Hi, we want a remote-controlled tracked water cannon robot, about 120 a year. The buyers are fire-vehicle builders, who'll stow it on their trucks and sell the lot to industrial brigades. It goes into tank farms, tunnels and warehouses where nobody should stand. A fire engine feeds it through two 65 mm hoses with KY65 claw couplings (G2 1/2 threads), so it carries no pump. It fires standing still: 40 L/s at 0.7 MPa, straight jet to 50 m or fog, with everything wet tested at 12 bar. I want remote aiming 80 degrees to each side, and from 15 below level to 75 up, and it must hold its aim if power drops. On level wet concrete it mustn't tip or slide. The operator has to see where it's going.

It drags its charged hoses, call it 1.5 kN, at 1 m/s or better, and straddles debris 100 mm high. It has to pass a 950 mm opening and stow in 1.8 m length and 1.4 m height, and weigh under 500 kg. Electrics are 48 V with 3 kW of drive power, to suit the chargers on the trucks. A job is two hours, half an hour of that driving. The hull has to be IP67, and the machine must keep itself wet near a fire. Someone standing beside it must be able to stop everything at once, and a dead one must be draggable out backwards.

It's a mid-priced product: sturdy and repairable, no luxury. We have our own fabrication, machining and assembly halls, and the usual suppliers nearby for castings, mouldings, forgings, gears, springs, coatings and electronics. Buy in whatever is standard.

## Design

**A 1.5 kN jet on a light machine**

Water at 0.7 MPa leaves at √(2 × 700,000 / 1,000) = 37 m/s, so 40 kg/s pushes back with 1,500 N. I budget 380 kg, which weighs 3.7 kN. The recoil therefore sizes the whole machine, and the hose drag is as large again. The load cases are the jet ahead, the jet abeam and pointing down, full hose pull, and 12 bar in the pipes.

**A long foot behind the hull**

The simplest drive puts each sprocket on its reducer's shaft. But the reducer is 140 mm high and stands inside the hull, so its axis lies 200 mm up and the sprocket hangs clear of the ground. The ground contact then ends at the last road wheel, about 185 mm behind the estimated centre of mass. That gives 3.7 kN × 0.185 m = 690 N m against 1.5 kN × 0.76 m = 1,140 N m from a level jet, taken about the wheel's foot, and the robot rears up.

So the sprocket sits low behind the hull, about 490 mm behind the centre of mass, where the weight gives 1,820 N m against at most 1,490 N m, from a jet ahead and 18 degrees down. A 12B chain at 1:1 joins it to the reducer shaft.

**Tracks, torque and shafts**

Hose pull and some 200 N of rolling drag ask 850 N per track. At the cords' radius of 95.5 mm that is 81 N m. A 1.5 kW motor at 3,000 rpm through 25:1 gives about 110 N m rated, and 260 N m at peak. Ten teeth × 60 mm × 120 rpm makes 1.2 m/s.

At peak the chain pulls 260 / 0.0458 = 5.7 kN. Each 35 mm shaft of 42CrMo4 runs in two tapered roller bearings in its own turned aluminium cartridge, so the reducer carries torque only. At the sprocket shaft's key seats the bending is 5.7 kN × 67 mm + 2.7 kN × 13.5 mm = 420 N m, or about 140 MPa.

Rigid rollers would be cheaper, but on rubble one or two of them would take the load. Three trailing arms and a front rocker on each side stand on bought coil-over dampers instead. The road wheels travel 40 mm, and each spring gives 27 N/mm × 19.4 mm = 520 N at rest. Arms and frames are laser-cut S355 and wheels are turned 6061: at 120 machines a year neither needs tooling.

**The jet crosses both axes**

A plain stack of elbows is shorter, but swivel and elbow would leave the jet at least 214 mm beside the pan axis. Recoil would then twist it with 320 N m. I lead the pipe sideways, round a return bend and back, so that the jet's line meets both axes and recoil turns neither. The drives see only weight and friction.

Both axes use the same swivel: a hollow spigot in two 61818 bearings, two O-rings, and a 55:1 worm of 420 stainless on a bronze wheel. The 4 degree lead locks itself at rest. The wheel is throated, because a plain helical one touches the worm at a point. Milling such teeth makes it a dear part.

- Pan: 2.5 N m × 55 × 0.45 = 62 N m, against friction.
- Tilt: 6 N m × 55 × 0.45 = 148 N m, limited to 120, against about 45 N m of nozzle weight (an estimate).
- Pattern sleeve: a 1,000 N actuator against two O-rings.

Friction on all three is still to be measured under pressure.

**Water route and nozzle**

The feed pipe runs above the lid. In its 76 mm bore the water moves at 8.8 m/s. Its axis is only 61 mm above the flat deck, too little to get the bolts of the riser's foot in beside the pipe. The front of the lid therefore falls by 10 degrees, which gives 112 mm there. The foot has the DN80 PN16 bolt circle, and a 12 mm doubler spreads its load towards the sides.

The bent pipes are sand-cast A356, which suits the volume and allows flanges in one piece. Along the bends their walls are 8 or 9 mm. Under test a straight pipe sees 1.2 × 76 / (2 × 8) = 5.7 MPa, and the inside of the riser's tight bend 1.2 × 38 × 62 / (2 × 8 × 8) = 22 MPa. An 88 mm baffle stands 4.2 mm off the nozzle's mouth. The ring sleeve slides 25 mm: forward for a jet, back for fog. A 4 mm spray head on the feed pipe wets deck and tracks with about 0.3 L/s. Its flat fan passes below the camera, which needs a spray head of its own.

**A sealed hull**

The hull is welded S235 sheet: 8 mm sides and a folded 6 mm belly. The bolts of frames, riser and pedestal end in welded cap nuts, the drive cartridges carry O-rings, and thirteen lid screws squeeze a 3 mm foam gasket to 2 mm on steel stops. The battery shares the front room with the controls, under a burst vent in the lid. The gearmotors and their driver have the rear one. Wires cross between the rooms through six glands.

**Stopping and seeing**

A single stop button would be out of reach from the robot's other side, so the pedestal carries one on each. Wired in series, they feed the coils of the drive contactor and the monitor's relay, and the camera's stepper drivers. They need no firmware. The track brakes then close: 8 N m × 25 = 200 N m a side, or 4.2 kN at the tracks.

The camera rides on a fixed pedestal, as a mast would break the height limit or need folding. Its lens is 967 mm up, above a level nozzle's 885 mm. A geared stepper pans it with 4 N m against friction, and another tilts it with 1.5 N m. A 3 kg head that is 30 mm off balance would ask 0.9 N m.

**Assembly and service**

Weld and paint the hull, then bolt on frames, sprocket cartridges, gearmotors and output cartridges. Arms and inner wheels follow. The track is laid on with its carrier roller let down. Its horns run between twin wheels, so the outer wheels slide on afterwards. Jack screws take up first chain, then track. Battery and electrics go in from above, then lid, pedestal, riser, monitor and camera.

Outer wheels, chains and guards come off from the side. The electrics cost more effort: the lid carries some 60 kg of monitor, pipework and pedestal, so opening it takes a hoist.

**Check against the brief**

- 40 L/s at 0.7 MPa: the nozzle's gap passes π × 84 × 4.2 mm² × 37 m/s = 41 L/s before losses, so this is to be tested, like the throw of 50 m, the fog and the 12 bar. If losses take it below 40, the baffle must stand further off.
- Hoses: met, two KY65 couplings on G2 1/2.
- Aim: travel is 90 degrees each way and −18 to +90. Beyond 45 degrees of pan the controller keeps the jet level or higher, so 15 below level is missed there until the wider stance, under tipping below, lets that limit go.
- Holding aim without power: met at rest by the worms. Whether they creep while the jet shakes them is to be tested, as an efficiency of 45% is not far below the 50% where a worm stops locking. If they do, both motors need spring brakes.
- Tipping: abeam and 18 degrees down, recoil heels the robot by 1,330 N m. The weight gives 3.73 kN × 0.383 m = 1,430 N m at 380 kg, a margin that leaning on the springs can use up. Met on level ground only because the controller keeps the jet level or higher there, which leaves 1,140 N m. The hand knobs bypass it. So the tracks must stand wider, within the 113 mm that the opening spares, with low ballast if need be, until the lowest jet is safe at every pan angle without the controller. How much is to be worked out on leaning springs.
- Sliding: the worst case needs a grip of 0.44; to be tested on wet concrete.
- Hose pull: the motors give 2.3 kN less rolling drag, but 1.5 kN also needs a grip of 1.5 / 3.7 = 0.4; to be tested on wet ground. Speed: met, 1.2 m/s.
- Debris of 100 mm: met under the hull at 120 mm with the springs at rest, but a hard jolt can take up to 40 mm of that at the front. Missed in a strip beside each track, where the frame's tail hangs to 37 mm. Lifting it takes a larger sprocket and new gearing, so I ask the buyer: is 100 mm between the tails, less on a jolt, enough?
- Opening of 950 mm: met at 837 mm over the guard screws, nozzle ahead.
- Stowage: met, about 1.6 m long and 1.25 m high with the nozzle at its worst angle.
- Mass: 380 kg budgeted. Added up piece by piece it comes nearer 420 kg, still under 500; to be weighed. With water aboard that raises the righting moment to about 1,650 N m.
- 48 V and 3 kW: met, two 1.5 kW motors on a 48 V battery. It charges at 54.6 V and 15 A; the buyer is to say whether the trucks' chargers give that.
- Two hours: 72 A for half an hour and 6 A throughout take 2.3 of 2.9 kWh; to be tested.
- IP67 and heat near a fire: to be tested, once the camera has its spray.
- Stop buttons: met for tracks, monitor, nozzle and camera drives, from either side. Missed for the water, which only the fire engine can shut off. Both buttons must also close a motor valve ahead of the feed pipe, which stays open if power drops and can then be shut by a hand lever, with the spray head fed ahead of it. Its speed is to be worked out, to spare the hoses a surge.
- Dragging out: there is a tow eye, but the closed brakes make the tracks skid. The pull that takes, and what the 6 mm belly plate bears at the eye, are to be worked out, then tested.
- Seeing: met only at a distance. Dead ahead the monitor hides the first 4 m of ground even with the jet fully lowered, and a raised nozzle blocks the view. The hull's nose needs a fixed driving camera, with a sealed cable entry and a picture channel.
- Remote control: radio and picture link are aboard. The operator's console is still to be chosen, and reach in tunnels to be tested.
- Price: not costed.

The chain runs open behind the guard, so grit will wear it until it gets a case.

Open points, not yet in the model that follows:

- Holding up its release: wider stance, water valve, nose camera, camera spray, chain case, console.
- With the buyer: the frame tails, the chargers.

design.py (build123d, millimetres) builds the pieces and their assembly, and ends with product, the parts list, where each made piece names the folder of its shop programs. Its other words: bodies: what moves as one, the first standing still; joins: how the copies of a body hold; joints: a tree, each at 0 in the pose drawn; stops: copies that meet at the end of a range; loops: pins that close a linkage; couples: gears, screws, belts and cables; rolls: how it runs on the floor; springs: their two ends; cables: drawn only; order: each copy with the way it comes from, and how far; show: about six seconds of the product at work; along: threaded on before the wire is fixed; bends: pressed aside as the other moves; carries: the load of its use; yearly: how many are made in a year; spec: the ratings, loads, sizes and flows of such a product; drives: what moves each axis; tools: tool points with their payload; harnesses: wires and cables with their ends, holds and runs, cut to length; tolerances: datums, sizes and fits that matter, by piece. Part 1 of 6:

FILE: design.py
"""Tracked firefighting robot: welded hull, sprung rubber tracks, electric water monitor and pan-tilt camera."""

import math
from collections import defaultdict

from build123d import *

# The robot faces -y. Points of a side view are (y, z); points of a turned section are (diameter, z, chamfer).

PITCH = {3: 0.5, 4: 0.7, 5: 0.8, 6: 1, 8: 1.25, 10: 1.5, 12: 1.75, 16: 2}  # ISO 261 coarse
CLEAR = {3: 3.4, 4: 4.5, 5: 5.5, 6: 6.6, 8: 9, 10: 11, 12: 13.5, 16: 18}  # ISO 273 medium
FINE_PITCH = 2  # all large threads of the waterway
LEAD_IN = 0.5
END_PLAY = 0.3
DRAFT, CAST_STOCK = 0.02, 2.5  # of cast faces, and on those that are machined
RUN_FIT = 0.06  # off the shaft
WELD_FIT = 0.3  # a stub in its laser-cut hole
BUSH_PRESS, BUSH_CLOSE_IN = 0.08, 0.06  # a bush is so much larger than its seat, and its bore shrinks so much when it is pressed in
WHEEL_PRESS = 0.015  # M7, for outer rings that turn under their load; these bearings have C3 play
END_THREAD = (12, 23)  # size and depth, in the ends of stubs and shafts


def polar(radius, angle, about=(0, 0)):
    return about[0] + radius * math.cos(math.radians(angle)), about[1] + radius * math.sin(math.radians(angle))


def bearing_of(a, b):
    return math.degrees(math.atan2(b[1] - a[1], b[0] - a[0]))


def corner_angle(a, b, across):
    """Between two sides of a triangle."""
    return math.degrees(math.acos((a * a + b * b - across * across) / (2 * a * b)))


def ring_of(diameter, count, start=0, about=(0, 0)):
    return [polar(diameter / 2, start + 360 * k / count, about) for k in range(count)]


def corners(across, along, about=(0, 0)):
    return [(about[0] + i * across / 2, about[1] + j * along / 2) for i in (-1, 1) for j in (-1, 1)]


def pair(apart, about=(0, 0)):
    return [(about[0] - apart / 2, about[1]), (about[0] + apart / 2, about[1])]


# ---- Hull
HULL_HALF, SIDE_T, BELLY_T, BELLY_R = 202, 8, 6, 16
INSIDE_HALF = HULL_HALF - SIDE_T
DECK_Z, KNEE_Y, KNEE_R, SLOPE = 460, 105, 42, 10
LID_HALF, LID_FRONT, LID_REAR = 205, -450, 402
LID_T, GASKET_T, RIM_T, RIM_W = 10, 2, 10, 27
DECK_T = LID_T + GASKET_T + RIM_T
GASKET_FREE, GASKET_STOP_D = 3, 14  # the foam is squeezed by a third, down to a steel ring at each screw


def deck_z(y, below=0):
    """Height of the lid's top, or of a layer so far below it."""
    return min(DECK_Z - below, DECK_Z - (KNEE_Y - y) * math.tan(math.radians(SLOPE)) - below / math.cos(math.radians(SLOPE)))


DECK_LINE = [(LID_REAR, DECK_Z), (KNEE_Y, DECK_Z, KNEE_R), (LID_FRONT, deck_z(LID_FRONT))]
SLOPE_L = (KNEE_Y - LID_FRONT) / math.cos(math.radians(SLOPE))
REAR_DECK = Pos(0, 0, DECK_Z)
FRONT_DECK = Pos(0, KNEE_Y, DECK_Z) * Rot(SLOPE, 0, 0)
LID_SCREW_EDGE, LID_NOTCH_W, LID_SHEET, DOUBLER_T = 13, 18, 6, 12
LID_SCREW_X = LID_HALF - LID_SCREW_EDGE
REAR_LID_SCREWS = [(s * LID_SCREW_X, y) for s in (-1, 1) for y in (225, 368)] + pair(180, (0, LID_REAR - LID_SCREW_EDGE))  # the last two lie clear of the feed pipe
FRONT_LID_SCREWS = [(s * LID_SCREW_X, y) for s in (-1, 1) for y in (-55, -290, -525)] + [(0, LID_SCREW_EDGE - SLOPE_L)]
NOSE_Y, FLOOR_Z, CHIN_Y, NOSE_WELD_GAP = -444, 120, -325, 1.9
BELLY_LINE = [(NOSE_Y, deck_z(NOSE_Y, DECK_T) - NOSE_WELD_GAP), (CHIN_Y, FLOOR_Z, BELLY_R), (465, FLOOR_Z, BELLY_R), (505, 280, BELLY_R), (399, DECK_Z - DECK_T)]
PARTITION_Y, PARTITION_T = -46, 6
GLAND_SEALS = {"whip": 3, "minus": 8, "controls": 5.5, "camera": 6.5, "plus": 8, "video": 3}
GLAND_THREADS, GLAND_PITCH = {3: 12, 5.5: 16, 6.5: 16, 8: 16}, 1.5  # EN 62444, by the size of the cable
GLAND_HOLES = {"whip": (-150, 375), "minus": (-105, 335), "controls": (-35, 375), "camera": (10, 375), "plus": (105, 335), "video": (150, 375)}
ACCESSORY_HOLES = [(-340, 332), (70, 385), (200, 385)]  # tapped M8 for light fittings, shut by bolts on bonded seals; the robot is lifted by forks or slings under its belly
LEDGE_L, LEDGE_W, LEDGE_Z = 200, 38, 296
TRAY_Y, SHELF_Y = -215, 150  # middles of the ledges
TRAY_SCREW_X, TRAY_SCREW_SPAN = 166, 170
PANEL_Z, BUTTON_X, METER_X, CHARGE_X = 280, -102, 0, 85
BUTTON_D, METER_D, CHARGE_D = 19, 16, 24
CAP_CHAIN = [((0, 0, 30), [-0.3, -0.3, -1]), ((-2, -56, 42), [1, 0, 0]), ((14.5, -14.5, 5), [0, 0.2, 1])]  # keeps the charging cap
TOW_Z = 200


def on_belly(first, z, x=0):
    """A place on the outside of the belly plate, on the flat that begins at that point; its z looks outward."""
    (y0, z0), (y1, z1) = BELLY_LINE[first][:2], BELLY_LINE[first + 1][:2]
    return Plane((x, y0 + (y1 - y0) * (z - z0) / (z1 - z0), z), (1, 0, 0), (0, z1 - z0, y0 - y1)).location


# ---- Running gear; x is measured from the middle of the robot
FRAME_T = 12
FRAME_X = HULL_HALF + FRAME_T
TRACK_X, TRACK_W, TRACK_LINKS = 307, 180, 42
CARCASS_T, CORD_DEPTH, TREAD_H = 16, 7.5, 12
HORN_H, HORN_GAP, HORN_W, POCKET_DEPTH = 20, 44, 14, 11
TRACK_T = CARCASS_T + TREAD_H
SPROCKET_R, SPROCKET_TEETH, SPROCKET_T, TOOTH_H = 88, 10, 20, 10
GUIDE_R, ROAD_R, CARRIER_R, WHEEL_W = 72, 50, 42, 40
TWIN_SPAN = 118  # road and guide wheels run in pairs, one each side of the horns
SPROCKET_AT = (548, TRACK_T + SPROCKET_R)
CARRIER_AT, IDLER_AT, LEADER_AT = (140, 334), (-388, 218), (-292, TRACK_T + GUIDE_R)  # the cords' way round the wheels is 42 pitches of 60
ROAD_WHEEL_HOLES, GUIDE_WHEEL_HOLES = (ring_of(73, 6, 30), 12), (ring_of(96, 6, 30), 25)
TRACK_WHEELS = [(*SPROCKET_AT, SPROCKET_R), (*CARRIER_AT, CARRIER_R), (*IDLER_AT, GUIDE_R), (*LEADER_AT, GUIDE_R)]
FIRST_PIVOT, ARM_SPACING, ARM_TRAIL, ARM_X, ARM_T, ARM_SWING = (-130, 168), 160, 55, 271, 15, 30  # 40 mm of wheel travel
ARM_PIVOTS = [(FIRST_PIVOT[0] + k * ARM_SPACING, FIRST_PIVOT[1]) for k in range(3)]
ROAD_WHEELS = [(y + ARM_TRAIL, TRACK_T + ROAD_R) for y, _ in ARM_PIVOTS]
DAMPER_TOPS = [(y + 40, 275) for y, _ in ARM_PIVOTS]
ARM_L, DAMPER_L = math.dist(ARM_PIVOTS[0], ROAD_WHEELS[0]), math.dist(DAMPER_TOPS[0], ROAD_WHEELS[0])
DAMPER_STROKE = DAMPER_L - math.dist(DAMPER_TOPS[0], polar(ARM_L, bearing_of(ARM_PIVOTS[0], ROAD_WHEELS[0]) + ARM_SWING, ARM_PIVOTS[0]))
ROCKER_AT = (-230, 190)
ROCKER_DAMPER_TOP = polar(DAMPER_L, 13, IDLER_AT)
ROCKER_LEVERS = math.dist(ROCKER_AT, IDLER_AT), math.dist(ROCKER_AT, ROCKER_DAMPER_TOP)
ROCKER_SWING = round(corner_angle(*ROCKER_LEVERS, DAMPER_L) - corner_angle(*ROCKER_LEVERS, DAMPER_L - DAMPER_STROKE), 1)  # until its damper is closed
PIN_D, STUB_D, STUB_ROOT_D, COLLAR_D = 20, 30, 24, 36
PIVOT_D, PIVOT_ROOT_D, BUSH_D, BUSH_L, BUSH_FLANGE = 30, 34, 36, 20, 3  # two greased bushes in each hub
PIVOT_HUB_X, PIVOT_HUB_L, PIVOT_HUB_D = 222, 72, 48
PIVOT_END_X = PIVOT_HUB_X + PIVOT_HUB_L + BUSH_FLANGE + END_PLAY
STUB_ROOT_L = 5  # a plug weld fills the rest of the hole and is dressed flush
EYE_W, EYE_D, EYE_BORE, SPRING_SEAT = 16, 36, 25, 25  # the dampers stand in the middle of the track, in line with the wheels' load
EYE_X = TRACK_X - EYE_W / 2
EYE_END_X = EYE_X + EYE_W + END_PLAY
DAMPER_TUBE_L, BUMPER_L = 122, 22  # the bump stop takes the last quarter of the stroke
SPRING_D, SPRING_WIRE, SPRING_COILS, SPRING_FREE = 36, 5.5, 12, 167
SPRING_L = DAMPER_L - 2 * SPRING_SEAT
WHEEL_BEARING, WHEEL_SPACER_L = (20, 47, 14), 8  # 6204
JOURNAL_D = PIN_D - 0.015  # a wheel slides onto its greased journal, and the end bolt clamps its inner rings against the shoulder
JOURNAL_L = 2 * WHEEL_BEARING[2] + WHEEL_SPACER_L
AXLE_SHOULDER = (TWIN_SPAN - JOURNAL_L) / 2
TENSIONER_SPAN, TENSIONER_DROP, TENSIONER_TRAVEL, TENSIONER_T = 66, 42, 60, 15  # from 14 mm of slack in a new track to 18 mm taken up
TENSIONER_BOLTS = pair(TENSIONER_SPAN, (CARRIER_AT[0], CARRIER_AT[1] - TENSIONER_DROP))
JACK_H, JACK_LUG_W, TRACK_JACK, CHAIN_JACK = 26, 26, (64, 110), (72, 70)  # from the axis that is pushed to the lug, and the screw's length
CHAIN_TAKE_UP = 6  # the sprocket's cartridge slides back in slots
RIB_SPAN, RIB_OFFSET, RIB_H = (32, 168), 66, 48  # along and below the line from the sprocket to the output shaft
FRAME_BOLTS = [(-275, 255), (-180, 145), (-140, 255), (-75, 145), (20, 255), (85, 145), (245, 145), (455, 210), (450, 145)]
CHAIN_PITCH, CHAIN_TEETH, CHAIN_LINKS, CHAIN_RISE = 19.05, 15, 36, 25  # ISO 606 12B-1
CHAIN_ROLLER, CHAIN_INNER, CHAIN_W, CHAIN_PLATE = 12.07, 11.68, 19.3, 16.1
CHAIN_R = CHAIN_PITCH / 2 / math.sin(math.pi / CHAIN_TEETH)
CHAIN_CENTRES = (CHAIN_LINKS - CHAIN_TEETH) / 2 * CHAIN_PITCH
CHAIN_WHEEL_T, CHAIN_WHEEL_L = 11.1, 42
OUTPUT_AT = polar(CHAIN_CENTRES, 180 - CHAIN_RISE, SPROCKET_AT)
FRAME_OUTLINE = [(*polar(CHAIN_TAKE_UP / 2, -CHAIN_RISE, SPROCKET_AT), 78), (*OUTPUT_AT, 72), (230, 288, 32), (-190, 270, 32), (-275, 250, 26), (-275, 145, 30)]

# ---- Shaft cartridges; z runs outward from the face of the track frame
SHAFT_BEARING, SHAFT_END_D, SEAL_D, SEAL_W = (35, 72, 18.25), 30, 50, 8  # 30207, back to back and packed with grease
CONE_W, CUP_W, SHAFT_PLAY = 17, 15, 0.05  # ISO 355; the spacer between the cones is faced to suit each pair, for this end play
SHAFT_COLLAR_T, REDUCER_FLOAT = 6, 2  # the cartridge alone locates the output shaft, which floats in the reducer
CARTRIDGE_PILOT, CARTRIDGE_BACK, CARTRIDGE_FLANGE, CARTRIDGE_L = 84, -FRAME_T - SIDE_T, 10, 72
CARTRIDGE_SEAT, CARTRIDGE_RING, CARTRIDGE_RING_Z, CARTRIDGE_GROOVE_W = CARTRIDGE_PILOT + 0.1, (80, 2.5), -FRAME_T - 3.5, 3.4
SEAT_MOUTH, SEAT_CONE, RING_WAY = 85.5, 60, 87  # the O-ring passes freely through the frame and is led into the side plate
CARTRIDGE_END = CARTRIDGE_BACK + 1  # stays off the reducer's face when the plates are thin
CARTRIDGE_PCD = 112
CARTRIDGE_BOLTS = ring_of(CARTRIDGE_PCD, 4, 45)
CARTRIDGE_D, CARTRIDGE_FLANGE_D, CARTRIDGE_CAP_T = 86, 132, 20
OUTER_BEARING_Z = 43
SEAL_LAND_Z, HUB_Z, CHAIN_WHEEL_Z, HUB_D = OUTER_BEARING_Z + SHAFT_BEARING[2] + SHAFT_PLAY, 75, 110, 60
HUB_L = CHAIN_WHEEL_Z - HUB_Z
CHAIN_Z = CHAIN_WHEEL_Z + CHAIN_WHEEL_L - CHAIN_WHEEL_T / 2  # the chain runs 8 outside the track's horns
SHAFT_TIP, SHAFT_TAIL, END_WASHER_T = CHAIN_WHEEL_Z + CHAIN_WHEEL_L - 1, CARTRIDGE_BACK - 107, 8
END_KEY, HUB_KEY = (8, 7, 80, 4), (10, 8, 70, 5)  # DIN 6885 A: width, height, length, depth in the shaft
HUB_KEY_Z, HUB_KEY_ANGLES, TAIL_KEY_Z = SHAFT_TIP - 1.5 - HUB_KEY[2] / 2, (0, 180), -78
REDUCER_W, REDUCER_SIZE, MOTOR_D, MOTOR_L = 114, 140, 110, 245

# ---- Side guards
GUARD_X, GUARD_T, GUARD_RIM_W, GUARD_RIM_END, POST_HEAD_T = 412, 3, 12, 30, 10
GUARD_OUTLINE = [(482, 160, 64), (123, 379, 20), (-372, 214, 82), (-330, 72, 20)]
POST_STUB = (-30, DAMPER_TOPS[0][1])
GUARD_POSTS, POST_HOLES = [POST_STUB, DAMPER_TOPS[2], ARM_PIVOTS[0]], ring_of(37, 4)
POST_BORE, POST_FOOT_T = 20, 52  # a post is turned to suit the guard, then clamped by a screw down its middle
GUARD_CREASES, CREASE_W, CREASE_DEPTH = [((385, 146), (130, 282)), ((170, 110), (-120, 264)), ((-108, 95), (-398, 249))], 6, 1

# ---- Waterway
PAN_Y, FEED_Z, PAN_DISC_Z, TILT_Z = -184, 521, 587, 787
ELEVATION = 40
WATER_D, PIPE_D, PIPE_BORE, RISER_D, SOCKET_D, SOCKET_L = 76, 100, 82, 92, 84, 8
FLANGE_D, FLANGE_T, FLANGE_PCD = 140, 9, 124
FLANGE_HOLES, DISC_HOLES = ring_of(FLANGE_PCD, 8), ring_of(FLANGE_PCD, 6)
TILT_DISC_TURN = 30  # brings two stop holes to the ends of the tilt
ELBOW_HOLES = ring_of(FLANGE_PCD, len(DISC_HOLES), TILT_DISC_TURN)
COLLECTOR_HOLES = FLANGE_HOLES[1:4] + FLANGE_HOLES[5:]
TAPPED_FLANGE_T, FLANGE_THREAD = 10, (6, 14)
FOOT_D, FOOT_T, FOOT_HOLES = 206, 12, ring_of(160, 4, 45)  # bolt circle of EN 1092 DN80 PN16
FOOT_FACING_D, FOOT_FACING_PCD, BACK_FACING_D, BEND_SECTOR = 125, 248, 80, 38
RISER_BEND, RISER_TAIL = 50, 90
FOOT = Pos(0, 0, deck_z(PAN_Y) - FEED_Z) * Rot(SLOPE, 0, 0)  # from the crossing of the feed and pan axes
NECK_BEND, RETURN_BEND, RETURN_X, TILT_FLANGE_X = 62, 75, -226, -214
OUTLET_BEND, OUTLET_END, OUTLET_SOCKET_D = 72, 104, 90
FEED_D, FEED_END_Y, FEED_THREAD_D, FEED_THREAD_L = 90, 427, 88, 14
FEED_L, GROMMET_HOLE = FEED_END_Y - PAN_Y - RISER_TAIL, 97
FEED_FLANGE_T, FEED_FLANGE_Y, FEED_RING, FEED_RING_Z, FEED_SEAL_L = 26, 430, (89, 3), 4.5, 12  # the flange seals on the pipe behind its thread
FACE_RING = (90, 3)  # O-ring in each flange joint
RING_SEAT_D, RING_SEAT_DEPTH = 96, 2.4
FORK_Y, FORK_ANGLE, BRANCH_L, BRANCH_D, BRANCH_BORE = 40, 24, 150, 80, 64
BRANCH_FLANGE_D, BRANCH_HOLES = 112, ring_of(97, 4, 45)
VALVE_L, VALVE_DROOP, VALVE_TAIL = 80, 14, 56
HOSE_THREAD_D, HOSE_PITCH = 75.2, 2.309  # ISO 228 G2 1/2
TAPPING_D, TAPPING_PITCH, TAPPING_L = 14, 1.5, 7  # for the drain valve and the spray head
DRAIN_Z, SPRAY_Y, SPRAY_BORE = 32, 70, 4  # the spray wets deck, camera and tracks with 0.3 L/s
COLLAR_HOLES, COLLAR_FLOAT = pair(144), 3.5  # the collar that carries the feed pipe is screwed tight where the pipe lies

# ---- Swivel, the same for pan and tilt; z runs from the stop disc to the flange, the worm lies at +y
SWIVEL_L, SWIVEL_D, HOUSING_Z = 124, 132, 21
DISC_D, DISC_T, STOP_PCD, STOP_HOLES = 178, 8, 160, 30
SWIVEL_BEARING, SWIVEL_BEARING_Z = (90, 115, 13), (31, 76)  # 61818
RING_THREAD_D, RING_T, SPANNER_D = 120, 10, 5
SEAL_BORE, SWIVEL_RING, SEAL_GROOVES, GROOVE_W = 88, (83, 3), (102, 112), 4
CIRCLIP_GROOVE, CIRCLIP_T = 86.5, 3  # DIN 471 90 x 3
WORM_Z, WORM_MODULE, WHEEL_TEETH, WORM_PCD, WORM_L, WHEEL_FACE = 55, 2, 55, 28, 38, 16
WORM_Y = (WORM_MODULE * WHEEL_TEETH + WORM_PCD) / 2
WORM_LEAD, WORM_BACKLASH = math.pi * WORM_MODULE, 0.3
THROAT_R, WHEEL_ROOT_CLEAR = 12.5, 0.3 * WORM_MODULE  # the wheel's tips and roots curve about the worm's axis
WHEEL_RIM_D = SWIVEL_BEARING[1] - 1  # the housing's bearing seat passes over it
WHEEL_KEY, WHEEL_KEY_Z = (6, 6, 25, 3.5), 60
WHEEL_HUB = (SWIVEL_BEARING_Z[0] + SWIVEL_BEARING[2] - WORM_Z, SWIVEL_BEARING_Z[1] - WORM_Z)  # it spaces the two bearings
WORM_BEARING, WORM_SHOULDER = (15, 35, 11), 43  # 6202
BARREL_HALF, BARREL_D, BARREL_HOLES, BARREL_THREAD = 58, 54, ring_of(45, 4, 45), (4, 10)
WORM_AXIS = Plane((0, WORM_Y, WORM_Z), (0, -1, 0), (1, 0, 0)).location  # z toward the hand knob, x toward the wheel
WORM_TAIL, TANG_T, TANG_L, KNOB_Z = -76, 5, 9, 80
TANG_SLOT = TANG_T + 0.2  # takes up the offset between motor and worm
KNOB_THREAD, KNOB_HUB_D, KNOB_PIN_D, KNOB_PIN_Z = 10, 26, 3, 8  # a cross pin lets the knob turn the worm both ways
CAP_T, ADAPTER_D, ADAPTER_L, MOTOR_NOSE_D, MOTOR_NOSE_L, GEARMOTOR_L = 6, 62, 44, 54, 16, 160
GREASE_PLUGS, GREASE_ANGLE = (50, 70), 225
SENSOR_ANGLE, SADDLE_Z, SADDLE_T, SADDLE_R, SENSOR_Z, SENSOR_L = 13, 44, 20, 84.5, 15, 67  # the sensors are set 1 mm off the heads of the limit bolts
STOP_ANGLE, SADDLE_SCREWS = 360 / STOP_HOLES, (50, 70)  # a limit bolt trips its sensor, then meets the saddle's nose this far from the middle
NOSE_HALF = STOP_PCD / 2 * math.sin(math.radians(STOP_ANGLE)) - 5
NOSE_TIP, NOSE_T = DISC_T + 1, 15
SENSORS = [polar(STOP_PCD / 2, -90 + s * SENSOR_ANGLE) for s in (-1, 1)]
BOX_SIZE, BOX_AT, BRACKET_T = (176, 85, 160), (36, 107, -30), 4  # the monitor's controller, from the top of the pan axis
BOX_SCREWS = pair(110, (BOX_AT[0], -94))

# ---- Nozzle; z runs along the jet from the tilt axis
NOZZLE_Z, NOZZLE_THREAD_D, NOZZLE_THREAD_L = 126, 90, 22
NOZZLE_D, SLIDE_D, NOZZLE_BORE, NOZZLE_TIP = 106, 100, 70, 404
SPIDER_Z, SPIDER_D, SPIDER_T = NOZZLE_Z + NOZZLE_THREAD_L, 86, 15  # faced to thickness; the water pulls at the baffle with 6.7 kN under test
CLAMP_Z, CLAMP_T, CLAMP_LUG = 176, 12, 24
BAND_Z, BAND_D, SLEEVE_Z, SLEEVE_D, STROKE = 194, 124, 248, 138, 25
BAND_GROOVE, BAND_GROOVE_D = (22, 28), 112
SLIDE_RING, SLIDE_GROOVES = (95, 3), (295, 378)
HEAD_Z, HEAD_D, HEAD_THREAD_D, SLEEVE_TIP = 338, 196, 130, 402
TEETH_Z, TEETH_H, TEETH_BORE, FOG_TEETH, FOG_SLOT = 412, 12, 152, 40, 8
FOG_GROOVE = (180, 3, 6)  # diameter, width and depth; it parts the teeth into two rows
GRIP_FLUTES, GRIP_D, GRIP_PCD, GRIP_L = 12, 40, 220, 48
WATER_BAR = 12  # test pressure, one and a half times the highest at work
BAFFLE_D, BAFFLE_GAP, STEM_D = 88, 4.2, 18  # the gap passes 40 L/s at 0.7 MPa
BAFFLE_Z, BAFFLE_L, STEM_THREAD, ROD_THREAD = 390, 46, (10, 22), (8, 14)
ACTUATOR_ANGLE, ROD_R, ACTUATOR_SIZE = -15, 83, (72, 74, 128)
ACTUATOR_HOLES = [(112, -20), (112, 20)]

# ---- Pedestal, camera and aerials
PEDESTAL_HALF, PEDESTAL_FRONT, PEDESTAL_REAR, PEDESTAL_H, PEDESTAL_T, PEDESTAL_PLATE = 138, 136, 362, 230, 4, 6
CAMERA_Y, CAMERA_Z = 245, DECK_Z + PEDESTAL_H + PEDESTAL_PLATE
PEDESTAL_SCREWS = ring_of(130, 6, 30, (0, CAMERA_Y))
FRONT_SCREWS, FRONT_WINDOW = corners(244, 204, (0, PEDESTAL_H / 2)), (200, 196, 104)  # the window's width, height and middle
WEEP_D, WEEP_HOLES = 4, [(x, 12) for k in range(4) for x, _ in pair(96 + 20 * k)]
STOP_D, STOP_BUTTONS = 22, [Plane((s * PEDESTAL_HALF, CAMERA_Y, 170), (0, s, 0), (s, 0, 0)).location for s in (1, -1)]  # high on the left and right sides, clear of hoses and tracks
CAMERA_SOCKET, MONITOR_SOCKET, FEEDTHROUGH_D = (88, CAMERA_Y), (72, -180), 16
BATTERY_VENT = (30, MONITOR_SOCKET[1])  # sheltered by the feed pipe
AERIALS, AERIAL_D, WHIP_H = pair(326, (0, 335)), 16, 770
BASE_D, BASE_H, BASE_FLANGE_D, BASE_FLANGE_T, BASE_HOLES = 168, 100, 198, 8, ring_of(184, 4, 45)
PAN_BEARING, PAN_BEARING_Z = (25, 47, 12), (92, 110)  # 6005
PAN_LAND_D, PAN_SHOULDER_D = 42, 31  # what the outer and the inner rings bear on
PAN_SPACER_Z = PAN_BEARING_Z[0] + PAN_BEARING[2]
SPINDLE_TOP, SPINDLE_FLANGE_D, SPINDLE_FLANGE_T, SPINDLE_HOLES, SPINDLE_THREAD = 130, 64, 6, ring_of(50, 4, 45), (4, 8)
GEAR_TEETH, PINION_TEETH, GEAR_Z, GEAR_FACE, SPUR_BACKLASH = 72, 24, 76, 7, 0.1  # module 1
GEAR_HUB_D, PINION_HUB_D, GEAR_SCREW_Z = 35, 19, GEAR_FACE + 4
SPINDLE_KEY, SPINDLE_KEY_Z, SPINDLE_FOOT = (4, 4, 12, 2.5), GEAR_Z + 8, GEAR_Z - 3  # a small key, as the spindle is hollow
# The spindle's circlip, DIN 471 25 x 1.2
SPINDLE_CLIP_T = 1.2  # ring thickness
SPINDLE_CLIP_LUG = 4.4  # height of the lugs, across the ring
SPINDLE_CLIP_B = 3  # ring's width opposite the gap
SPINDLE_CLIP_HOLE = 2  # plier holes
SPINDLE_CLIP_WIDE = 4  # width of a lug, along the ring
SPINDLE_CLIP_GROOVE = 23.9  # groove diameter
SPINDLE_CLIP_GAP = 4.2  # gap between the lugs, fitted
CAMERA_PAN, STOP_PIN, STOP_PIN_AT, STOP_PIN_DEPTH = 175, (5, 28), (0, -74), 12  # a screw in the back of the yoke meets this pin from either side
STOP_SCREW_Z, STOP_SCREW_R = BASE_H + 12, 89.5
STOP_PIN_SEAT = STOP_PIN[0] - 0.03
HOME_D, HOME_PITCH, HOME_L, HOME_GAP, MAGNET = 5, 0.5, 18, 3, (5, 4)  # a Hall switch and a magnet mark the zero of each axis
PAN_HOME, TILT_HOME = (0, -26), (10, -42)
PINION_X = (GEAR_TEETH + PINION_TEETH) / 2
MOTOR_PLATE_Z, MOTOR_PLATE_T, MOTOR_PLATE_HOLES, MOTOR_PLATE_THREAD = 62, 4, ring_of(147, 3, 60), (4, 11)
STEPPER_HOLES, STEPPER_SHAFT_D = corners(30, 30), 8
DECODER = ((30, 56, 14), (-42, 0), 68)
LENS_Z, BALL_R, BALL_HALF, BALL_WALL, CHEEK_T, MOTOR_SEAT_X = 271, 100, 73, 5, 11, 53
YOKE_R, YOKE_GAP, YOKE_FOOT, COVER_X, COVER_LIP = 104, 2, BASE_H + 1.5 - LENS_Z, 89.5, 3
YOKE_BORE, YOKE_HUB_D, YOKE_PILOT, RECESS_W, TRUNNION_X, TRUNNION_D = 158, 74, 4, 46, 83, 23
CABLE_WAY, CABLE_HOLE, CABLE_HOLE_DEPTH, ARM_CLIP, SNOUT_BORE, CHEEK_BORE = 16, (0, -92), 6, (-7.5, -60), 120, 28
SNOUT_D, SNOUT_L, BEZEL_T, CAMERA_DIP = 144, 82, 10, 30
TILT_BEARING, TRUNNION_HOLES = (20, 32, 7), ring_of(32, 3)  # 6804
TRUNNION_FIT = 0.03  # the trunnions slide into the bearings of the closed head, with room for retaining compound
TRUNNION_TIP, TRUNNION_FLANGE_T, D_HOLE_PILOT = BALL_HALF - TRUNNION_X - TILT_BEARING[2], 3, 6
COVER_POCKET = (-41, 122, 40, 8.5)  # middle, length, width and depth
COVER_SCREWS = [(-33, -40), (33, -40), (0, 34)]
LAMP_PCD, WINDOW_D, WINDOW_T, HOOD_H = 106, 50, 4, 5
WINDOW_SEAM, PURGE_ANGLE = (76, 1.5, 0.6), 35
SMALL_LAMP_D, SMALL_LAMPS = 17, [polar(LAMP_PCD / 2, 90 + s * a) for s in (-1, 1) for a in (28, 50, 127, 148, 169)]
LARGE_LAMP_D, LARGE_LAMPS = 24, [polar(LAMP_PCD / 2, 90 + s * a) for s in (-1, 1) for a in (74, 102)]
BEZEL_HOLES = [polar(65, a) for a in (90, 227.5, 312.5)]
WIPER_AT, WIPER_HOLE, BLOCK_HOLES, BLOCK_THREAD = (0, 50), 10, pair(62), (3, 6)
BEZEL_RING, BEZEL_GROOVE_W, BEZEL_GROOVE_DEPTH = (136, 1.5), 2, 1.15
TRUNNION_BORE, WIRE_PLUG_D, WIRE_PLUG_L = 15, 16.4, 8  # the bore squeezes the wall of the plug by a tenth
WIPER_SWEEP = [-55, 5]  # from its rest at one edge of the window to the other
WIPER_SHAFT_D, WIPER_SHAFT_L, WIPER_FLATS, WIPER_THREAD = 6, BEZEL_T + 3.7, 5, (3, 8)  # the arm slips over two flats and is held by a centre screw
SHELL_THREAD, M3_HEAD, SCREW_LAND = (3, 8), 6.2, 3

# ---- Electrics
PAD_SIZE, PAD_SQUEEZED, PAD_SPAN, CHOCK_T = (40, 170, 6), 4, 190, 12
BATTERY_SIZE, BATTERY_Y = (310, 240, LEDGE_Z - PAD_SQUEEZED - FLOOR_Z - BELLY_T), -182
BATTERY_STUDS, BATTERY_STUD_Y, FUSE_STUDS, CONTACTOR_STUDS = 70, -95, 56, 34
TRAY_W, TRAY_L, SHELF_L, TRAY_T = 352, 200, 280, 6
BOARD_SIZE, BOARD_T, BOARD_AT, BOARD_LIFT = (120, 90), 1.6, (0, 42), 8
BOARD_HOLES = corners(110, 80)
EAR_T = 2.5
# Units on the two plates: size, middle, and the distance between their two screws
CONVERTER = ((110, 60, 32), (0, -54), 72)
RADIO = ((56, 60, 24), (-126, 0), 72)
VIDEO = ((56, 60, 24), (126, 0), 72)
RELAY = ((30, 30, 22), (135, -71), 42)
DRIVER = ((190, 100, 45), (0, 55), 114)
FUSE = ((90, 34, 24), (100, -85), 48)
CONTACTOR = ((64, 54, 58), (-20, -85), 68)
FAN_AT, FAN_SIZE, FAN_H, FAN_SCREWS = (-127, 10), 60, 25, [(-25, -25), (25, 25)]
STUD_COLLAR, LUG_T, CLIP_T, CLIP_THREAD = 3, 1.6, 2.5, (4, 7)
TRAY_CLIPS = {"monitor feed": ((71, 0), 6.5)}
SHELF_CLIPS = {"minus": ((-90, -60), 8), "whip": ((-168, -55), 3), "video": ((156, -55), 3)}
# Sockets of the control board: place and angle of pin 1, and the nets; no two have the same number of pins
BOARD_PLUGS = {"J1": ((40, -37, 0), ["24V_IN", "GND"]), "J2": ((32.5, 37, 0), ["A", "B", "STOP", None, None]), "J3": ((-40, 37, 0), ["A", "B", "GND", "STOP", "COIL", "+24V", "FAN"]),
               "J4": ((-52, -4, 90), ["+24V", "GND", "RADIO_RX", "RADIO_TX"]), "J5": ((2, 37, 0), ["+24V", "GND", "A", "B", "VIDEO", "GND", "STOP", "+24V"]), "J6": ((52, -2, 90), ["+24V", "GND", "VIDEO"])}
# Sockets of bought units: width and height, or diameter; then how far they stand out
SOCKETS = {"XT60": (17, 10, 8), "XT30": (12, 7, 6), "Micro-Fit 2x3": (12, 9, 6), "Micro-Fit 2x4": (15, 9, 6), "pluggable 3.81 2": (10, 8, 6), "pluggable 3.81 3": (14, 8, 6), "pluggable 5.08 2": (12, 9, 8),
           "JST XH 3": (10, 6, 5), "JST XH 4": (13, 6, 5), "JST XH 7": (20, 6, 5), "JST GH 3": (7, 5, 3), "JST GH 6": (11, 5, 3), "JST GH 7": (12, 5, 3), "JST GH 13": (20, 5, 3), "JST PH 2": (6, 5, 4),
           "SMA": (6.4, 8), "M8 3": (9, 8), "M12 4": (13, 10), "M12 5": (13, 10), "M12 8": (12, 10), "M12 power 4": (12, 10)}
PX, NX, PY, NY, PZ, NZ = (1, 0, 0), (-1, 0, 0), (0, 1, 0), (0, -1, 0), (0, 0, 1), (0, 0, -1)
BOX_SIDE = BOX_SIZE[0] / 2
# Where wires reach each unit: by what, at which point of its case, the way out, and the way of the row of pins
PORTS = {
    "Battery": {name: (by, (x, -BATTERY_SIZE[1] / 2, z), NY, PX) for name, by, x, z in (("charge", "XT60", 135, 150), ("auxiliary", "XT30", 45, 130), ("panel", "Micro-Fit 2x3", -55, 135))},
    "Converter": {"in": ("pluggable 5.08 2", (35, -30, 13), NY, PX), "monitor": ("pluggable 5.08 2", (55, -14, 13), PX, PY), "board": ("pluggable 3.81 2", (55, 14, 13), PX, PY)},
    "Command radio": {"data": ("JST XH 4", (16, 30, 14), PY, PX), "aerial": ("SMA", (-18, 30, 14), PY, PX)},
    "Video transmitter": {"data": ("JST XH 3", (-16, 30, 14), PY, PX), "aerial": ("SMA", (18, 30, 14), PY, PX)},
    "Motor driver": {"plus": ("ferrule", (-37, -50, 28), NY, PX), "minus": ("ferrule", (-80, -50, 15), NY, PX), "bus": ("pluggable 3.81 3", (-60, -50, 28), NY, PX),
                     **{f"{hand} phases": ("ferrule", (s * 65, 50, 22), PY, PX) for hand, s in (("left", 1), ("right", -1))},
                     **{f"{hand} feedback": ("Micro-Fit 2x4", (s * 25, 50, 25), PY, PX) for hand, s in (("left", 1), ("right", -1))}},
    "Drive gearmotor": {**{f"{hand} phases": ("ferrule", (-75, 82, -s * 16), PX, PZ) for hand, s in (("left", 1), ("right", -1))},
                        **{f"{hand} feedback": ("lead", (-75, 82, s * 20), PX, PZ) for hand, s in (("left", 1), ("right", -1))}},
    "Contactor": {"coil": ("lead", (-32, 20, 50), NX, PY)},
    "Stop relay": {"leads": ("lead", (0, 0, RELAY[0][2]), PZ, PY)},
    "Fan": {"motor": ("lead", (10, -30, 18), NY, PX)},
    "Power button": {"pins": ("solder", (0, 0, -30), NZ, PX)},
    "Voltmeter": {"pins": ("lead", (0, 0, -30), NZ, PX)},
    "Charge socket": {"pins": ("solder", (0, 0, -30), NZ, PX)},
    "Emergency stop": {"contact": ("lead", (0, 0, -45), NZ, PX)},
    "Whip": {"foot": ("SMA", (0, 0, -20), NZ, PX)},
    "Video aerial": {"foot": ("SMA", (0, 0, -20), NZ, PX)},
    "Camera feedthrough": {"inside": ("M12 8", (0, 0, -14), NZ, PX), "outside": ("M12 8", (0, 0, 4), PZ, PX)},
    "Monitor feedthrough": {"inside": ("M12 power 4", (0, 0, -14), NZ, PX), "outside": ("M12 power 4", (0, 0, 4), PZ, PX)},
    "Monitor controller": {"supply": ("M12 power 4", (BOX_SIDE, 60, -55), PX, PY),
                           **{name: (by, (-BOX_SIDE, y, z), NX, PY) for name, by, y, z in (
                               ("pan motor", "M12 5", 64, -58), ("tilt motor", "M12 5", 30, -58), ("tilt limit 1", "M8 3", 64, -25), ("tilt limit 2", "M8 3", 64, 0),
                               ("nozzle", "M12 4", 30, -20), ("pan limit 1", "M8 3", 30, 10), ("pan limit 2", "M8 3", 30, 35))}},
    **{motor: {"cable": ("lead", (-ADAPTER_D / 2, 0, 35), NX, PY)} for motor in ("Pan motor", "Tilt motor")},
    "Limit sensor": {"cable": ("lead", (0, 0, SENSOR_L), PZ, PX)},
    "Actuator case": {"cable": ("lead", (20, -ACTUATOR_SIZE[1] / 2, 30), NY, PX)},
    "Camera decoder": {"in": ("JST XH 7", (0, 19, 14), PZ, PX), "head": ("JST GH 13", (0, 0, 14), PZ, PX), "pan": ("JST GH 7", (0, -19, 14), PZ, PX)},
    "Home sensor": {"cable": ("lead", (0, 0, HOME_L), PZ, PX)},
    "Stepper": {"windings": ("lead", (0, 47, -14), PY, PX)},
    "Zoom block": {"in": ("JST GH 6", (0, 0, -90), NZ, PX), "lamps": ("JST PH 2", (0, -27, -40), NY, PX), "wiper": ("JST GH 3", (0, 27, -60), PY, PX)},
    "Lamp ring": {"pads": ("lead", (0, -50, -2), NZ, PX)},
    "Wiper motor": {"leads": ("lead", (0, 0, -28), NZ, PX)},
}


# ======== Sketches and features that many pieces use

BELOW = (Align.CENTER, Align.CENTER, Align.MAX)
ABOVE = (Align.CENTER, Align.CENTER, Align.MIN)
FLIP = Rot(180, 0, 0)


def up(z):
    return Pos(0, 0, z)


def outline(points, plane=Plane.XY):
    """A closed polygon; a third number rounds that corner."""
    with BuildSketch(plane) as sketch:
        area = sum(a[0] * b[1] - b[0] * a[1] for a, b in zip(points, points[1:] + points[:1]))
        Polygon(*[p[:2] for p in points][::1 if area > 0 else -1], align=None)
        for p in points:
            if len(p) > 2:
                fillet(sketch.vertices().sort_by_distance((*p[:2], 0))[0], p[2])
    return sketch.sketch


def half(*points):
    """Half the section of a round piece, from (diameter, z) points; a third number chamfers that corner."""
    spots, line = [Vector(p[0] / 2, p[1]) for p in points], []
    for k, p in enumerate(points):
        beside = (spots[k - 1], spots[(k + 1) % len(spots)])
        line += [spots[k] + (q - spots[k]).normalized() * p[2] for q in beside] if len(p) > 2 else [spots[k]]
    return outline([(v.X, v.Y) for v in line], Plane.XZ)


def tube_section(bore, outside, length, edge=0):
    edge = (edge,) if edge else ()
    return half((bore, 0, *edge), (outside, 0, *edge), (outside, length, *edge), (bore, length, *edge))


def inset(line, by):
    """The line that runs so far to the left of a line with rounded corners."""
    ways = [(Vector(*b[:2]) - Vector(*a[:2])).normalized() for a, b in zip(line, line[1:])]
    lefts, moved = [Vector(-w.Y, w.X) for w in ways], []
    for p, a, b in zip(line, lefts[:1] + lefts, lefts + lefts[-1:]):
        q = Vector(*p[:2]) + (a + b) * (by / (1 + a.dot(b)))
        moved.append((q.X, q.Y, *[r - by for r in p[2:]]))
    return moved


def folded(line, start, thickness, plane):
    """The edge view of a folded sheet that lies inside a line."""
    return outline(inset(line, start) + inset(line, start + thickness)[::-1], plane)


def wrap_angles(wheels):
    """Where a taut band meets and leaves each of the (x, y, radius) wheels, going anticlockwise."""
    leave = [math.degrees(math.atan2(b[1] - a[1], b[0] - a[0]) - math.acos((a[2] - b[2]) / math.dist(a[:2], b[:2]))) for a, b in zip(wheels, wheels[1:] + wheels[:1])]
    return [(meet, meet + (out - meet) % 360) for meet, out in zip(leave[-1:] + leave, leave)]


def wrapped(wheels, grow=0, plane=Plane.XY):
    """All that a taut band round the wheels encloses."""
    arcs = [[polar(w[2] + grow, angle, w) for angle in (a, (a + b) / 2, b)] for w, (a, b) in zip(wheels, wrap_angles(wheels))]
    with BuildSketch(plane) as sketch:
        with BuildLine():
            for arc, following in zip(arcs, arcs[1:] + arcs[:1]):
                ThreePointArc(*arc)
                Line(arc[2], following[0])
        make_face()
    return sketch.sketch


def spots_on(face, points):
    return [face * Pos(x, y) for x, y in points]


def holes(face, points, diameter, depth):
    """Plain holes that go down from a face."""
    with Locations(*spots_on(face, points)):
        Cylinder(diameter / 2, depth, align=BELOW, mode=Mode.SUBTRACT)


def hole(face, diameter, depth):
    holes(face, [(0, 0)], diameter, depth)


def bosses(face, points, diameter, height):
    with Locations(*spots_on(face, points)):
        Cylinder(diameter / 2, height, align=ABOVE)


def blind_holes(face, points, diameter, depth):
    holes(face, points, diameter, depth)
    with Locations(*spots_on(face * up(-depth), points)):
        Cone(0, diameter / 2, 0.3 * diameter, align=BELOW, mode=Mode.SUBTRACT)


def blind_threads(face, points, size, depth):
    """Tapped holes, drilled three pitches deeper than their thread."""
    holes(face, points, size, depth)
    blind_holes(face, points, size - PITCH[size], depth + 3 * PITCH[size])


def countersinks(face, points, size, depth):
    with Locations(*spots_on(face, points)):
        CounterSinkHole(CLEAR[size] / 2, 1.12 * size, depth, 90)  # ISO 10642


def round_on(place, section, mode=Mode.ADD):
    """A round feature whose axis is the z of a place."""
    revolve(place * section, Axis(place), mode=mode)


def face_groove(face, diameter, width, depth):
    round_on(face, tube_section(diameter - width, diameter + width, -depth), Mode.SUBTRACT)


def on_drum(angle, z, radius=SWIVEL_D / 2):
    """A place on a cylinder about z, looking outward."""
    return Plane((*polar(radius, angle), z), (0, 0, 1), (*polar(1, angle), 0)).location


def key_place(shaft_d, key, z, angle=0):
    """The floor of a key seat."""
    return on_drum(angle, z, shaft_d / 2 - key[3])


def key_seat(shaft_d, key, z, angle=0):
    with BuildSketch(Plane(key_place(shaft_d, key, z, angle))) as seat:
        SlotOverall(key[2], key[0])
    extrude(seat.sketch, key[1], mode=Mode.SUBTRACT)


def keyway_top(bore, key):
    return bore / 2 + key[1] - key[3] + 0.3


def keyway(bore, key, length, angles=(0,)):
    with Locations(*[Rot(0, 0, angle) * Pos(keyway_top(bore, key) / 2, 0) for angle in angles]):
        Box(keyway_top(bore, key), key[0], 2 * length, mode=Mode.SUBTRACT)


def gear_outline(module, teeth, backlash, plane=Plane.XY):
    """Involute teeth of 20 degrees, with a tooth on +x."""
    pitch_r, pressure = module * teeth / 2, math.radians(20)
    base, root, tip = pitch_r * math.cos(pressure), pitch_r - 1.25 * module, pitch_r + module

    def half_tooth(r):
        roll = math.acos(min(base / r, 1))
        return math.degrees((math.pi * module / 2 - backlash) / (2 * pitch_r) + math.tan(pressure) - pressure - math.tan(roll) + roll)

    with BuildSketch(plane) as sketch:
        with BuildLine():
            for k in range(teeth):
                rise, fall = ([polar(r, 360 * k / teeth + s * half_tooth(r)) for r in (root, pitch_r, tip)] for s in (-1, 1))
                ThreePointArc(*rise)
                Line(rise[2], fall[2])
                ThreePointArc(*fall[::-1])
                Line(fall[0], polar(root, 360 * (k + 1) / teeth - half_tooth(root)))
        make_face()
    return sketch.sketch


def pipe(path, diameter, mode=Mode.ADD):
    with BuildSketch(Plane(path @ 0, z_dir=path % 0)) as bore:
        Circle(diameter / 2)
    sweep(bore.sketch, path, mode=mode)


# ======== Hull

def deck_openings():
    """The two hatches, with a bar over the partition."""
    bar = (PARTITION_Y - KNEE_Y) / math.cos(math.radians(SLOPE))
    for face, start, end in ((FRONT_DECK, RIM_W - SLOPE_L, bar - 8), (FRONT_DECK, bar + 8, 20), (REAR_DECK, KNEE_Y - 20, LID_REAR - RIM_W)):
        with Locations(face * Pos(0, (start + end) / 2)):
            Box(2 * (LID_HALF - RIM_W), end - start, 4 * DECK_T, mode=Mode.SUBTRACT)


def side_plate_blank():
    with BuildPart() as plate:
        knee = inset(DECK_LINE, DECK_T)[1]
        extrude(outline([(NOSE_Y - 1, deck_z(NOSE_Y - 1, DECK_T)), *BELLY_LINE[1:], knee]), SIDE_T)
        holes(up(SIDE_T), [OUTPUT_AT], CARTRIDGE_SEAT, SIDE_T)
        holes(Pos(*OUTPUT_AT, SIDE_T), CARTRIDGE_BOLTS, CLEAR[10], SIDE_T)
        holes(up(SIDE_T), FRAME_BOLTS, CLEAR[12], SIDE_T)
        holes(up(SIDE_T), ACCESSORY_HOLES, 8, SIDE_T)
    return plate.part


SEAT_FACES = [Pos(*OUTPUT_AT, SIDE_T), Pos(*OUTPUT_AT) * FLIP]  # one looks outward on the left, the other on the right


def make_side_plate():
    with BuildPart() as plate:
        add(side_plate_blank())
        with Locations(*SEAT_FACES):
            CounterSinkHole(CARTRIDGE_SEAT / 2, SEAT_MOUTH / 2, SIDE_T, SEAT_CONE)
    return plate.part


def make_belly_plate():
    with BuildPart() as plate:
        extrude(folded(BELLY_LINE, 0, BELLY_T, Plane.YZ), INSIDE_HALF, both=True)
        for x, d in ((BUTTON_X, BUTTON_D), (METER_X, METER_D), (CHARGE_X, CHARGE_D)):
            hole(on_belly(0, PANEL_Z, x), d + 0.4, BELLY_T)
    return plate.part


def make_partition():
    low, high = FLOOR_Z + BELLY_T, deck_z(PARTITION_Y, DECK_T)
    with BuildPart() as plate:
        with Locations((0, (low + high) / 2)):
            Box(2 * INSIDE_HALF, high - low, PARTITION_T, align=ABOVE)
        for name, spot in GLAND_HOLES.items():
            holes(up(PARTITION_T), [spot], GLAND_THREADS[GLAND_SEALS[name]], PARTITION_T)
    return plate.part


def deck_frame(below, thickness, hole_d):
    with BuildPart() as frame:
        extrude(folded(DECK_LINE, below, thickness, Plane.YZ), LID_HALF, both=True)
        deck_openings()
        holes(REAR_DECK, REAR_LID_SCREWS, hole_d, DECK_T)
        holes(FRONT_DECK, FRONT_LID_SCREWS, hole_d, DECK_T)
    return frame.part


def make_rim():
    return deck_frame(LID_T + GASKET_T, RIM_T, 8)

def make_lid_gasket():
    """Closed-cell silicone foam, as thick as it is cut."""
    return deck_frame(LID_T + GASKET_T - GASKET_FREE, GASKET_FREE, GASKET_STOP_D + 0.2)


def make_gasket_stop():
    return make_ring(CLEAR[8], GASKET_STOP_D, GASKET_T)


def make_lid_flange():
    return deck_frame(LID_SHEET, LID_T - LID_SHEET, CLEAR[8])


def notch_way(x, y):
    """A screw's recess opens toward the nearest edge of the lid."""
    return (math.copysign(1, x), 0) if abs(x) == LID_SCREW_X else (0, math.copysign(1, y))


def make_lid():
    with BuildPart() as lid:
        extrude(folded(DECK_LINE, 0, LID_SHEET, Plane.YZ), LID_HALF, both=True)
        for face, screws in ((REAR_DECK, REAR_LID_SCREWS), (FRONT_DECK, FRONT_LID_SCREWS)):
            with BuildSketch(Plane(face)):
                for x, y in screws:
                    i, j = notch_way(x, y)
                    SlotCenterPoint((x + i * LID_SCREW_EDGE, y + j * LID_SCREW_EDGE), (x, y), LID_NOTCH_W)
            extrude(amount=-LID_SHEET, mode=Mode.SUBTRACT)
        holes(Pos(0, PAN_Y, FEED_Z) * FOOT, FOOT_HOLES, CLEAR[16], LID_SHEET)
        holes(REAR_DECK, AERIALS, AERIAL_D, LID_SHEET)
        holes(REAR_DECK, PEDESTAL_SCREWS, CLEAR[8], LID_SHEET)
        holes(REAR_DECK, [CAMERA_SOCKET], FEEDTHROUGH_D, LID_SHEET)
        holes(FRONT_DECK, [MONITOR_SOCKET, BATTERY_VENT], FEEDTHROUGH_D, LID_SHEET)
    return lid.part


def make_lid_doubler():  # carries the monitor's recoil out to the sides
    with BuildPart() as plate:
        with BuildSketch():
            RectangleRounded(2 * (LID_HALF - RIM_W - 2), 190, 10)
            Circle(45, mode=Mode.SUBTRACT)
        extrude(amount=DOUBLER_T)
        holes(up(DOUBLER_T), FOOT_HOLES, CLEAR[16], DOUBLER_T)
    return plate.part


def make_ledge():
    with BuildPart() as ledge:
        with Locations((INSIDE_HALF - LEDGE_W / 2 - TRAY_SCREW_X, 0)):
            Box(LEDGE_W, LEDGE_L, SIDE_T, align=ABOVE)
        holes(up(SIDE_T) * Rot(0, 0, 90), pair(TRAY_SCREW_SPAN), 6, SIDE_T)
    return ledge.part


def make_battery_chock():
    side, end = BATTERY_SIZE[0] / 2 + 1, BATTERY_SIZE[1] / 2 + 1
    upper = [(side + 14, end + 8, 6), (side - 28, end + 8), (side - 28, end), (side, end, 3)]
    with BuildPart() as chock:
        extrude(outline(upper + [(x, -y, *r) for x, y, *r in upper[::-1]]), CHOCK_T)
    return chock.part


def make_tow_eye():
    with BuildPart() as eye:
        extrude(outline([(-55, 0), (55, 0), (28, 75, 25), (-28, 75, 25)]), ARM_T)
        holes(up(ARM_T), [(0, 42)], 32, ARM_T)
    return eye.part


# ======== Running gear

def track_stations():
    """A place for each link, on the inside of the track: x along it, y inward."""
    spans = []
    angles = wrap_angles(TRACK_WHEELS)
    for wheel, following, (meet, leave) in zip(TRACK_WHEELS, TRACK_WHEELS[1:] + TRACK_WHEELS[:1], angles):
        run = math.dist(polar(wheel[2], leave, wheel), polar(following[2], leave, following))
        spans.append((wheel, meet, math.radians(leave - meet) * (wheel[2] + CORD_DEPTH), run))
    pitch, along, stations = sum(arc + run for _, _, arc, run in spans) / TRACK_LINKS, 0, []
    for wheel, meet, arc, run in spans:
        while along < arc + run - 0.1:
            angle = meet + math.degrees(min(along, arc) / (wheel[2] + CORD_DEPTH))
            stations.append(Pos(*polar(wheel[2], angle, wheel)) * Rot(0, 0, angle + 90) * Pos(max(along - arc, 0), 0))
            along += pitch
        along -= arc + run
    return stations


def make_track():
    edge = TRACK_W / 2 - 1
    with BuildPart() as link:
        for shift, start, end in ((-5, -edge, -24), (5, -30, 30), (-5, 24, edge)):  # a cross rib in three staggered blocks
            rib = [(shift - 17, 4 - CARCASS_T), (shift - 11, -TRACK_T), (shift + 11, -TRACK_T), (shift + 17, 4 - CARCASS_T)]
            extrude(outline(rib, Plane.XY.offset(start)), end - start)
        for s in (-1, 1):
            shoulder = [(-TRACK_T, s * (edge - 16)), (-TRACK_T, s * edge), (8 - TRACK_T, s * edge)]
            extrude(outline(shoulder, Plane.YZ), 30, both=True, mode=Mode.SUBTRACT)
        for z in (HORN_GAP / 2, -HORN_GAP / 2 - HORN_W):
            extrude(outline([(-14, -3), (14, -3), (6, HORN_H), (-6, HORN_H)], Plane.XY.offset(z)), HORN_W)
    with BuildPart() as track:
        extrude(wrapped(TRACK_WHEELS, CARCASS_T), TRACK_W / 2, both=True)
        extrude(wrapped(TRACK_WHEELS), TRACK_W / 2, both=True, mode=Mode.SUBTRACT)
        with Locations(*track_stations()):
            add(link.part)
            Box(26, 2 * POCKET_DEPTH, SPROCKET_T + 4, mode=Mode.SUBTRACT)
    return track.part


def make_track_frame():
    with BuildPart() as frame:
        with BuildSketch():
            add(wrapped(FRAME_OUTLINE))
            with Locations(polar(CHAIN_TAKE_UP / 2, -CHAIN_RISE, SPROCKET_AT)):
                SlotCenterToCenter(CHAIN_TAKE_UP, CARTRIDGE_PILOT + WELD_FIT, rotation=-CHAIN_RISE, mode=Mode.SUBTRACT)
                for angle in (-45, 45):
                    SlotCenterToCenter(CARTRIDGE_PCD + 2, 10 + CHAIN_TAKE_UP, rotation=angle - CHAIN_RISE, mode=Mode.SUBTRACT)
        extrude(amount=FRAME_T)
        face = up(FRAME_T)
        holes(face, [*DAMPER_TOPS, ROCKER_DAMPER_TOP, POST_STUB], STUB_ROOT_D + WELD_FIT, FRAME_T)
        holes(face, [*ARM_PIVOTS, ROCKER_AT], PIVOT_ROOT_D + WELD_FIT, FRAME_T)
        holes(face, FRAME_BOLTS, CLEAR[12], FRAME_T)
        holes(face, TENSIONER_BOLTS, 10, FRAME_T)
        holes(face, [OUTPUT_AT], RING_WAY, FRAME_T)
        holes(face * Pos(*OUTPUT_AT), CARTRIDGE_BOLTS, CLEAR[10], FRAME_T)
    return frame.part


def make_tail_rib():  # stiffens the frame behind the hull against the pull of chain and track
    start, end = RIB_SPAN
    with BuildPart() as rib:
        extrude(outline([(start, 0), (end, 0), (end, 12), (end - 30, RIB_H, 10), (start + 20, RIB_H, 10), (start, 24)]), FRAME_T)
    return rib.part


def make_jack_lug():
    side = JACK_LUG_W / 2
    with BuildPart() as lug:
        extrude(outline([(-JACK_H, -side), (side, -side, 6), (side, side, 6), (-JACK_H, side)]), ARM_T)
        hole(up(ARM_T), 12, ARM_T)
    return lug.part


def stub(shoulder, journal_l, journal_d, body_d=STUB_D, root_d=STUB_ROOT_D):
    """A stub that is welded into a plate, with a journal and a tapped end."""
    end = shoulder + journal_l
    with BuildPart() as pin:
        revolve(half((0, -STUB_ROOT_L), (root_d, -STUB_ROOT_L, 1), (root_d, 0), (body_d, 0), (body_d, shoulder, 1.5), (journal_d, shoulder), (journal_d, end, LEAD_IN), (0, end)))
        blind_threads(up(end), [(0, 0)], *END_THREAD)
    return pin.part


def make_pivot_stub():
    return stub(PIVOT_HUB_X - BUSH_FLANGE - FRAME_X, PIVOT_HUB_L + 2 * BUSH_FLANGE + END_PLAY, PIVOT_D - RUN_FIT, 44, PIVOT_ROOT_D)


def make_damper_stub():
    return stub(EYE_X - FRAME_X, EYE_W + END_PLAY, EYE_BORE - RUN_FIT, COLLAR_D)


def make_carrier_stub():
    return stub(TRACK_X - JOURNAL_L / 2 - FRAME_X - TENSIONER_T, JOURNAL_L - LEAD_IN, JOURNAL_D)


def make_wheel_axle():
    """z = 0 is the middle of the track, where the damper's eye sits."""
    arm, end, land = ARM_X + ARM_T - TRACK_X, AXLE_SHOULDER + JOURNAL_L - LEAD_IN, EYE_BORE - RUN_FIT
    with BuildPart() as pin:
        revolve(half((0, -end), (JOURNAL_D, -end, LEAD_IN), (JOURNAL_D, -AXLE_SHOULDER), (STUB_D, -AXLE_SHOULDER, 1.5), (STUB_D, arm), (COLLAR_D, arm), (COLLAR_D, -EYE_W / 2, 1.5),
                     (land, -EYE_W / 2), (land, AXLE_SHOULDER, 0.3), (JOURNAL_D, AXLE_SHOULDER), (JOURNAL_D, end, LEAD_IN), (0, end)))
        for face in (up(end), FLIP * up(end)):
            blind_threads(face, [(0, 0)], *END_THREAD)
    return pin.part


def make_eye_spacer():
    with BuildPart() as spacer:
        revolve(tube_section(EYE_BORE + 0.2, 28.5, AXLE_SHOULDER - EYE_W / 2 - END_PLAY, 0.3))
    return spacer.part


def make_swing_arm():
    with BuildPart() as arm:
        extrude(wrapped([(0, 0, 34), (ARM_L, 0, 25)]), ARM_T)
        hole(up(ARM_T), PIVOT_HUB_D + WELD_FIT, ARM_T)
        holes(up(ARM_T), [(ARM_L, 0)], STUB_D + WELD_FIT, ARM_T)
    return arm.part


def make_rocker():
    ends = [(y - ROCKER_AT[0], z - ROCKER_AT[1]) for y, z in (IDLER_AT, LEADER_AT)]
    with BuildPart() as rocker:
        extrude(wrapped([(0, 0, 37), *[(*end, 26) for end in ends]]), ARM_T)
        hole(up(ARM_T), PIVOT_HUB_D + WELD_FIT, ARM_T)
        holes(up(ARM_T), ends, STUB_D + WELD_FIT, ARM_T)
        holes(up(ARM_T), [(-72, -22)], 64, ARM_T)
    return rocker.part


GREASE_NIPPLE = on_drum(0, PIVOT_HUB_L / 2 - 4, PIVOT_HUB_D / 2 + 2)


def make_pivot_hub(stock=0):
    bore, shoulder = BUSH_D - stock, ARM_X - PIVOT_HUB_X
    with BuildPart() as hub:
        revolve(half((bore, 0, LEAD_IN + stock / 2), (PIVOT_HUB_D + 4, 0, 1), (PIVOT_HUB_D + 4, shoulder), (PIVOT_HUB_D, shoulder), (PIVOT_HUB_D, PIVOT_HUB_L, 1), (bore, PIVOT_HUB_L, LEAD_IN + stock / 2)))
        hole(GREASE_NIPPLE, 6, 10)
    return hub.part


def make_pivot_bush():
    bore, tight = PIVOT_D + BUSH_CLOSE_IN, BUSH_D + BUSH_PRESS
    with BuildPart() as bush:
        revolve(half((bore, -BUSH_FLANGE, LEAD_IN), (BUSH_D + 6, -BUSH_FLANGE), (BUSH_D + 6, 0), (tight, 0), (tight, BUSH_L, LEAD_IN), (bore, BUSH_L, LEAD_IN)))
    return bush.part


def make_tensioner_plate():
    """A fork that straddles the lug of its jack screw."""
    side, notch, heel = TENSIONER_SPAN / 2 + 15, JACK_LUG_W / 2 + 5, -TENSIONER_DROP - TENSIONER_TRAVEL / 2 - 26
    leg = [(notch, -26, 6), (notch, heel, 4), (side, heel, 4), (side, 2, 10), (18, 24, 10)]
    with BuildPart() as plate:
        with BuildSketch():
            add(outline(leg + [(-x, y, r) for x, y, r in leg[::-1]]))
            with Locations(*pair(TENSIONER_SPAN, (0, -TENSIONER_DROP))):
                SlotCenterToCenter(TENSIONER_TRAVEL, CLEAR[10], rotation=90, mode=Mode.SUBTRACT)
        extrude(amount=TENSIONER_T)
        hole(up(TENSIONER_T), STUB_ROOT_D + WELD_FIT, TENSIONER_T)
    return plate.part
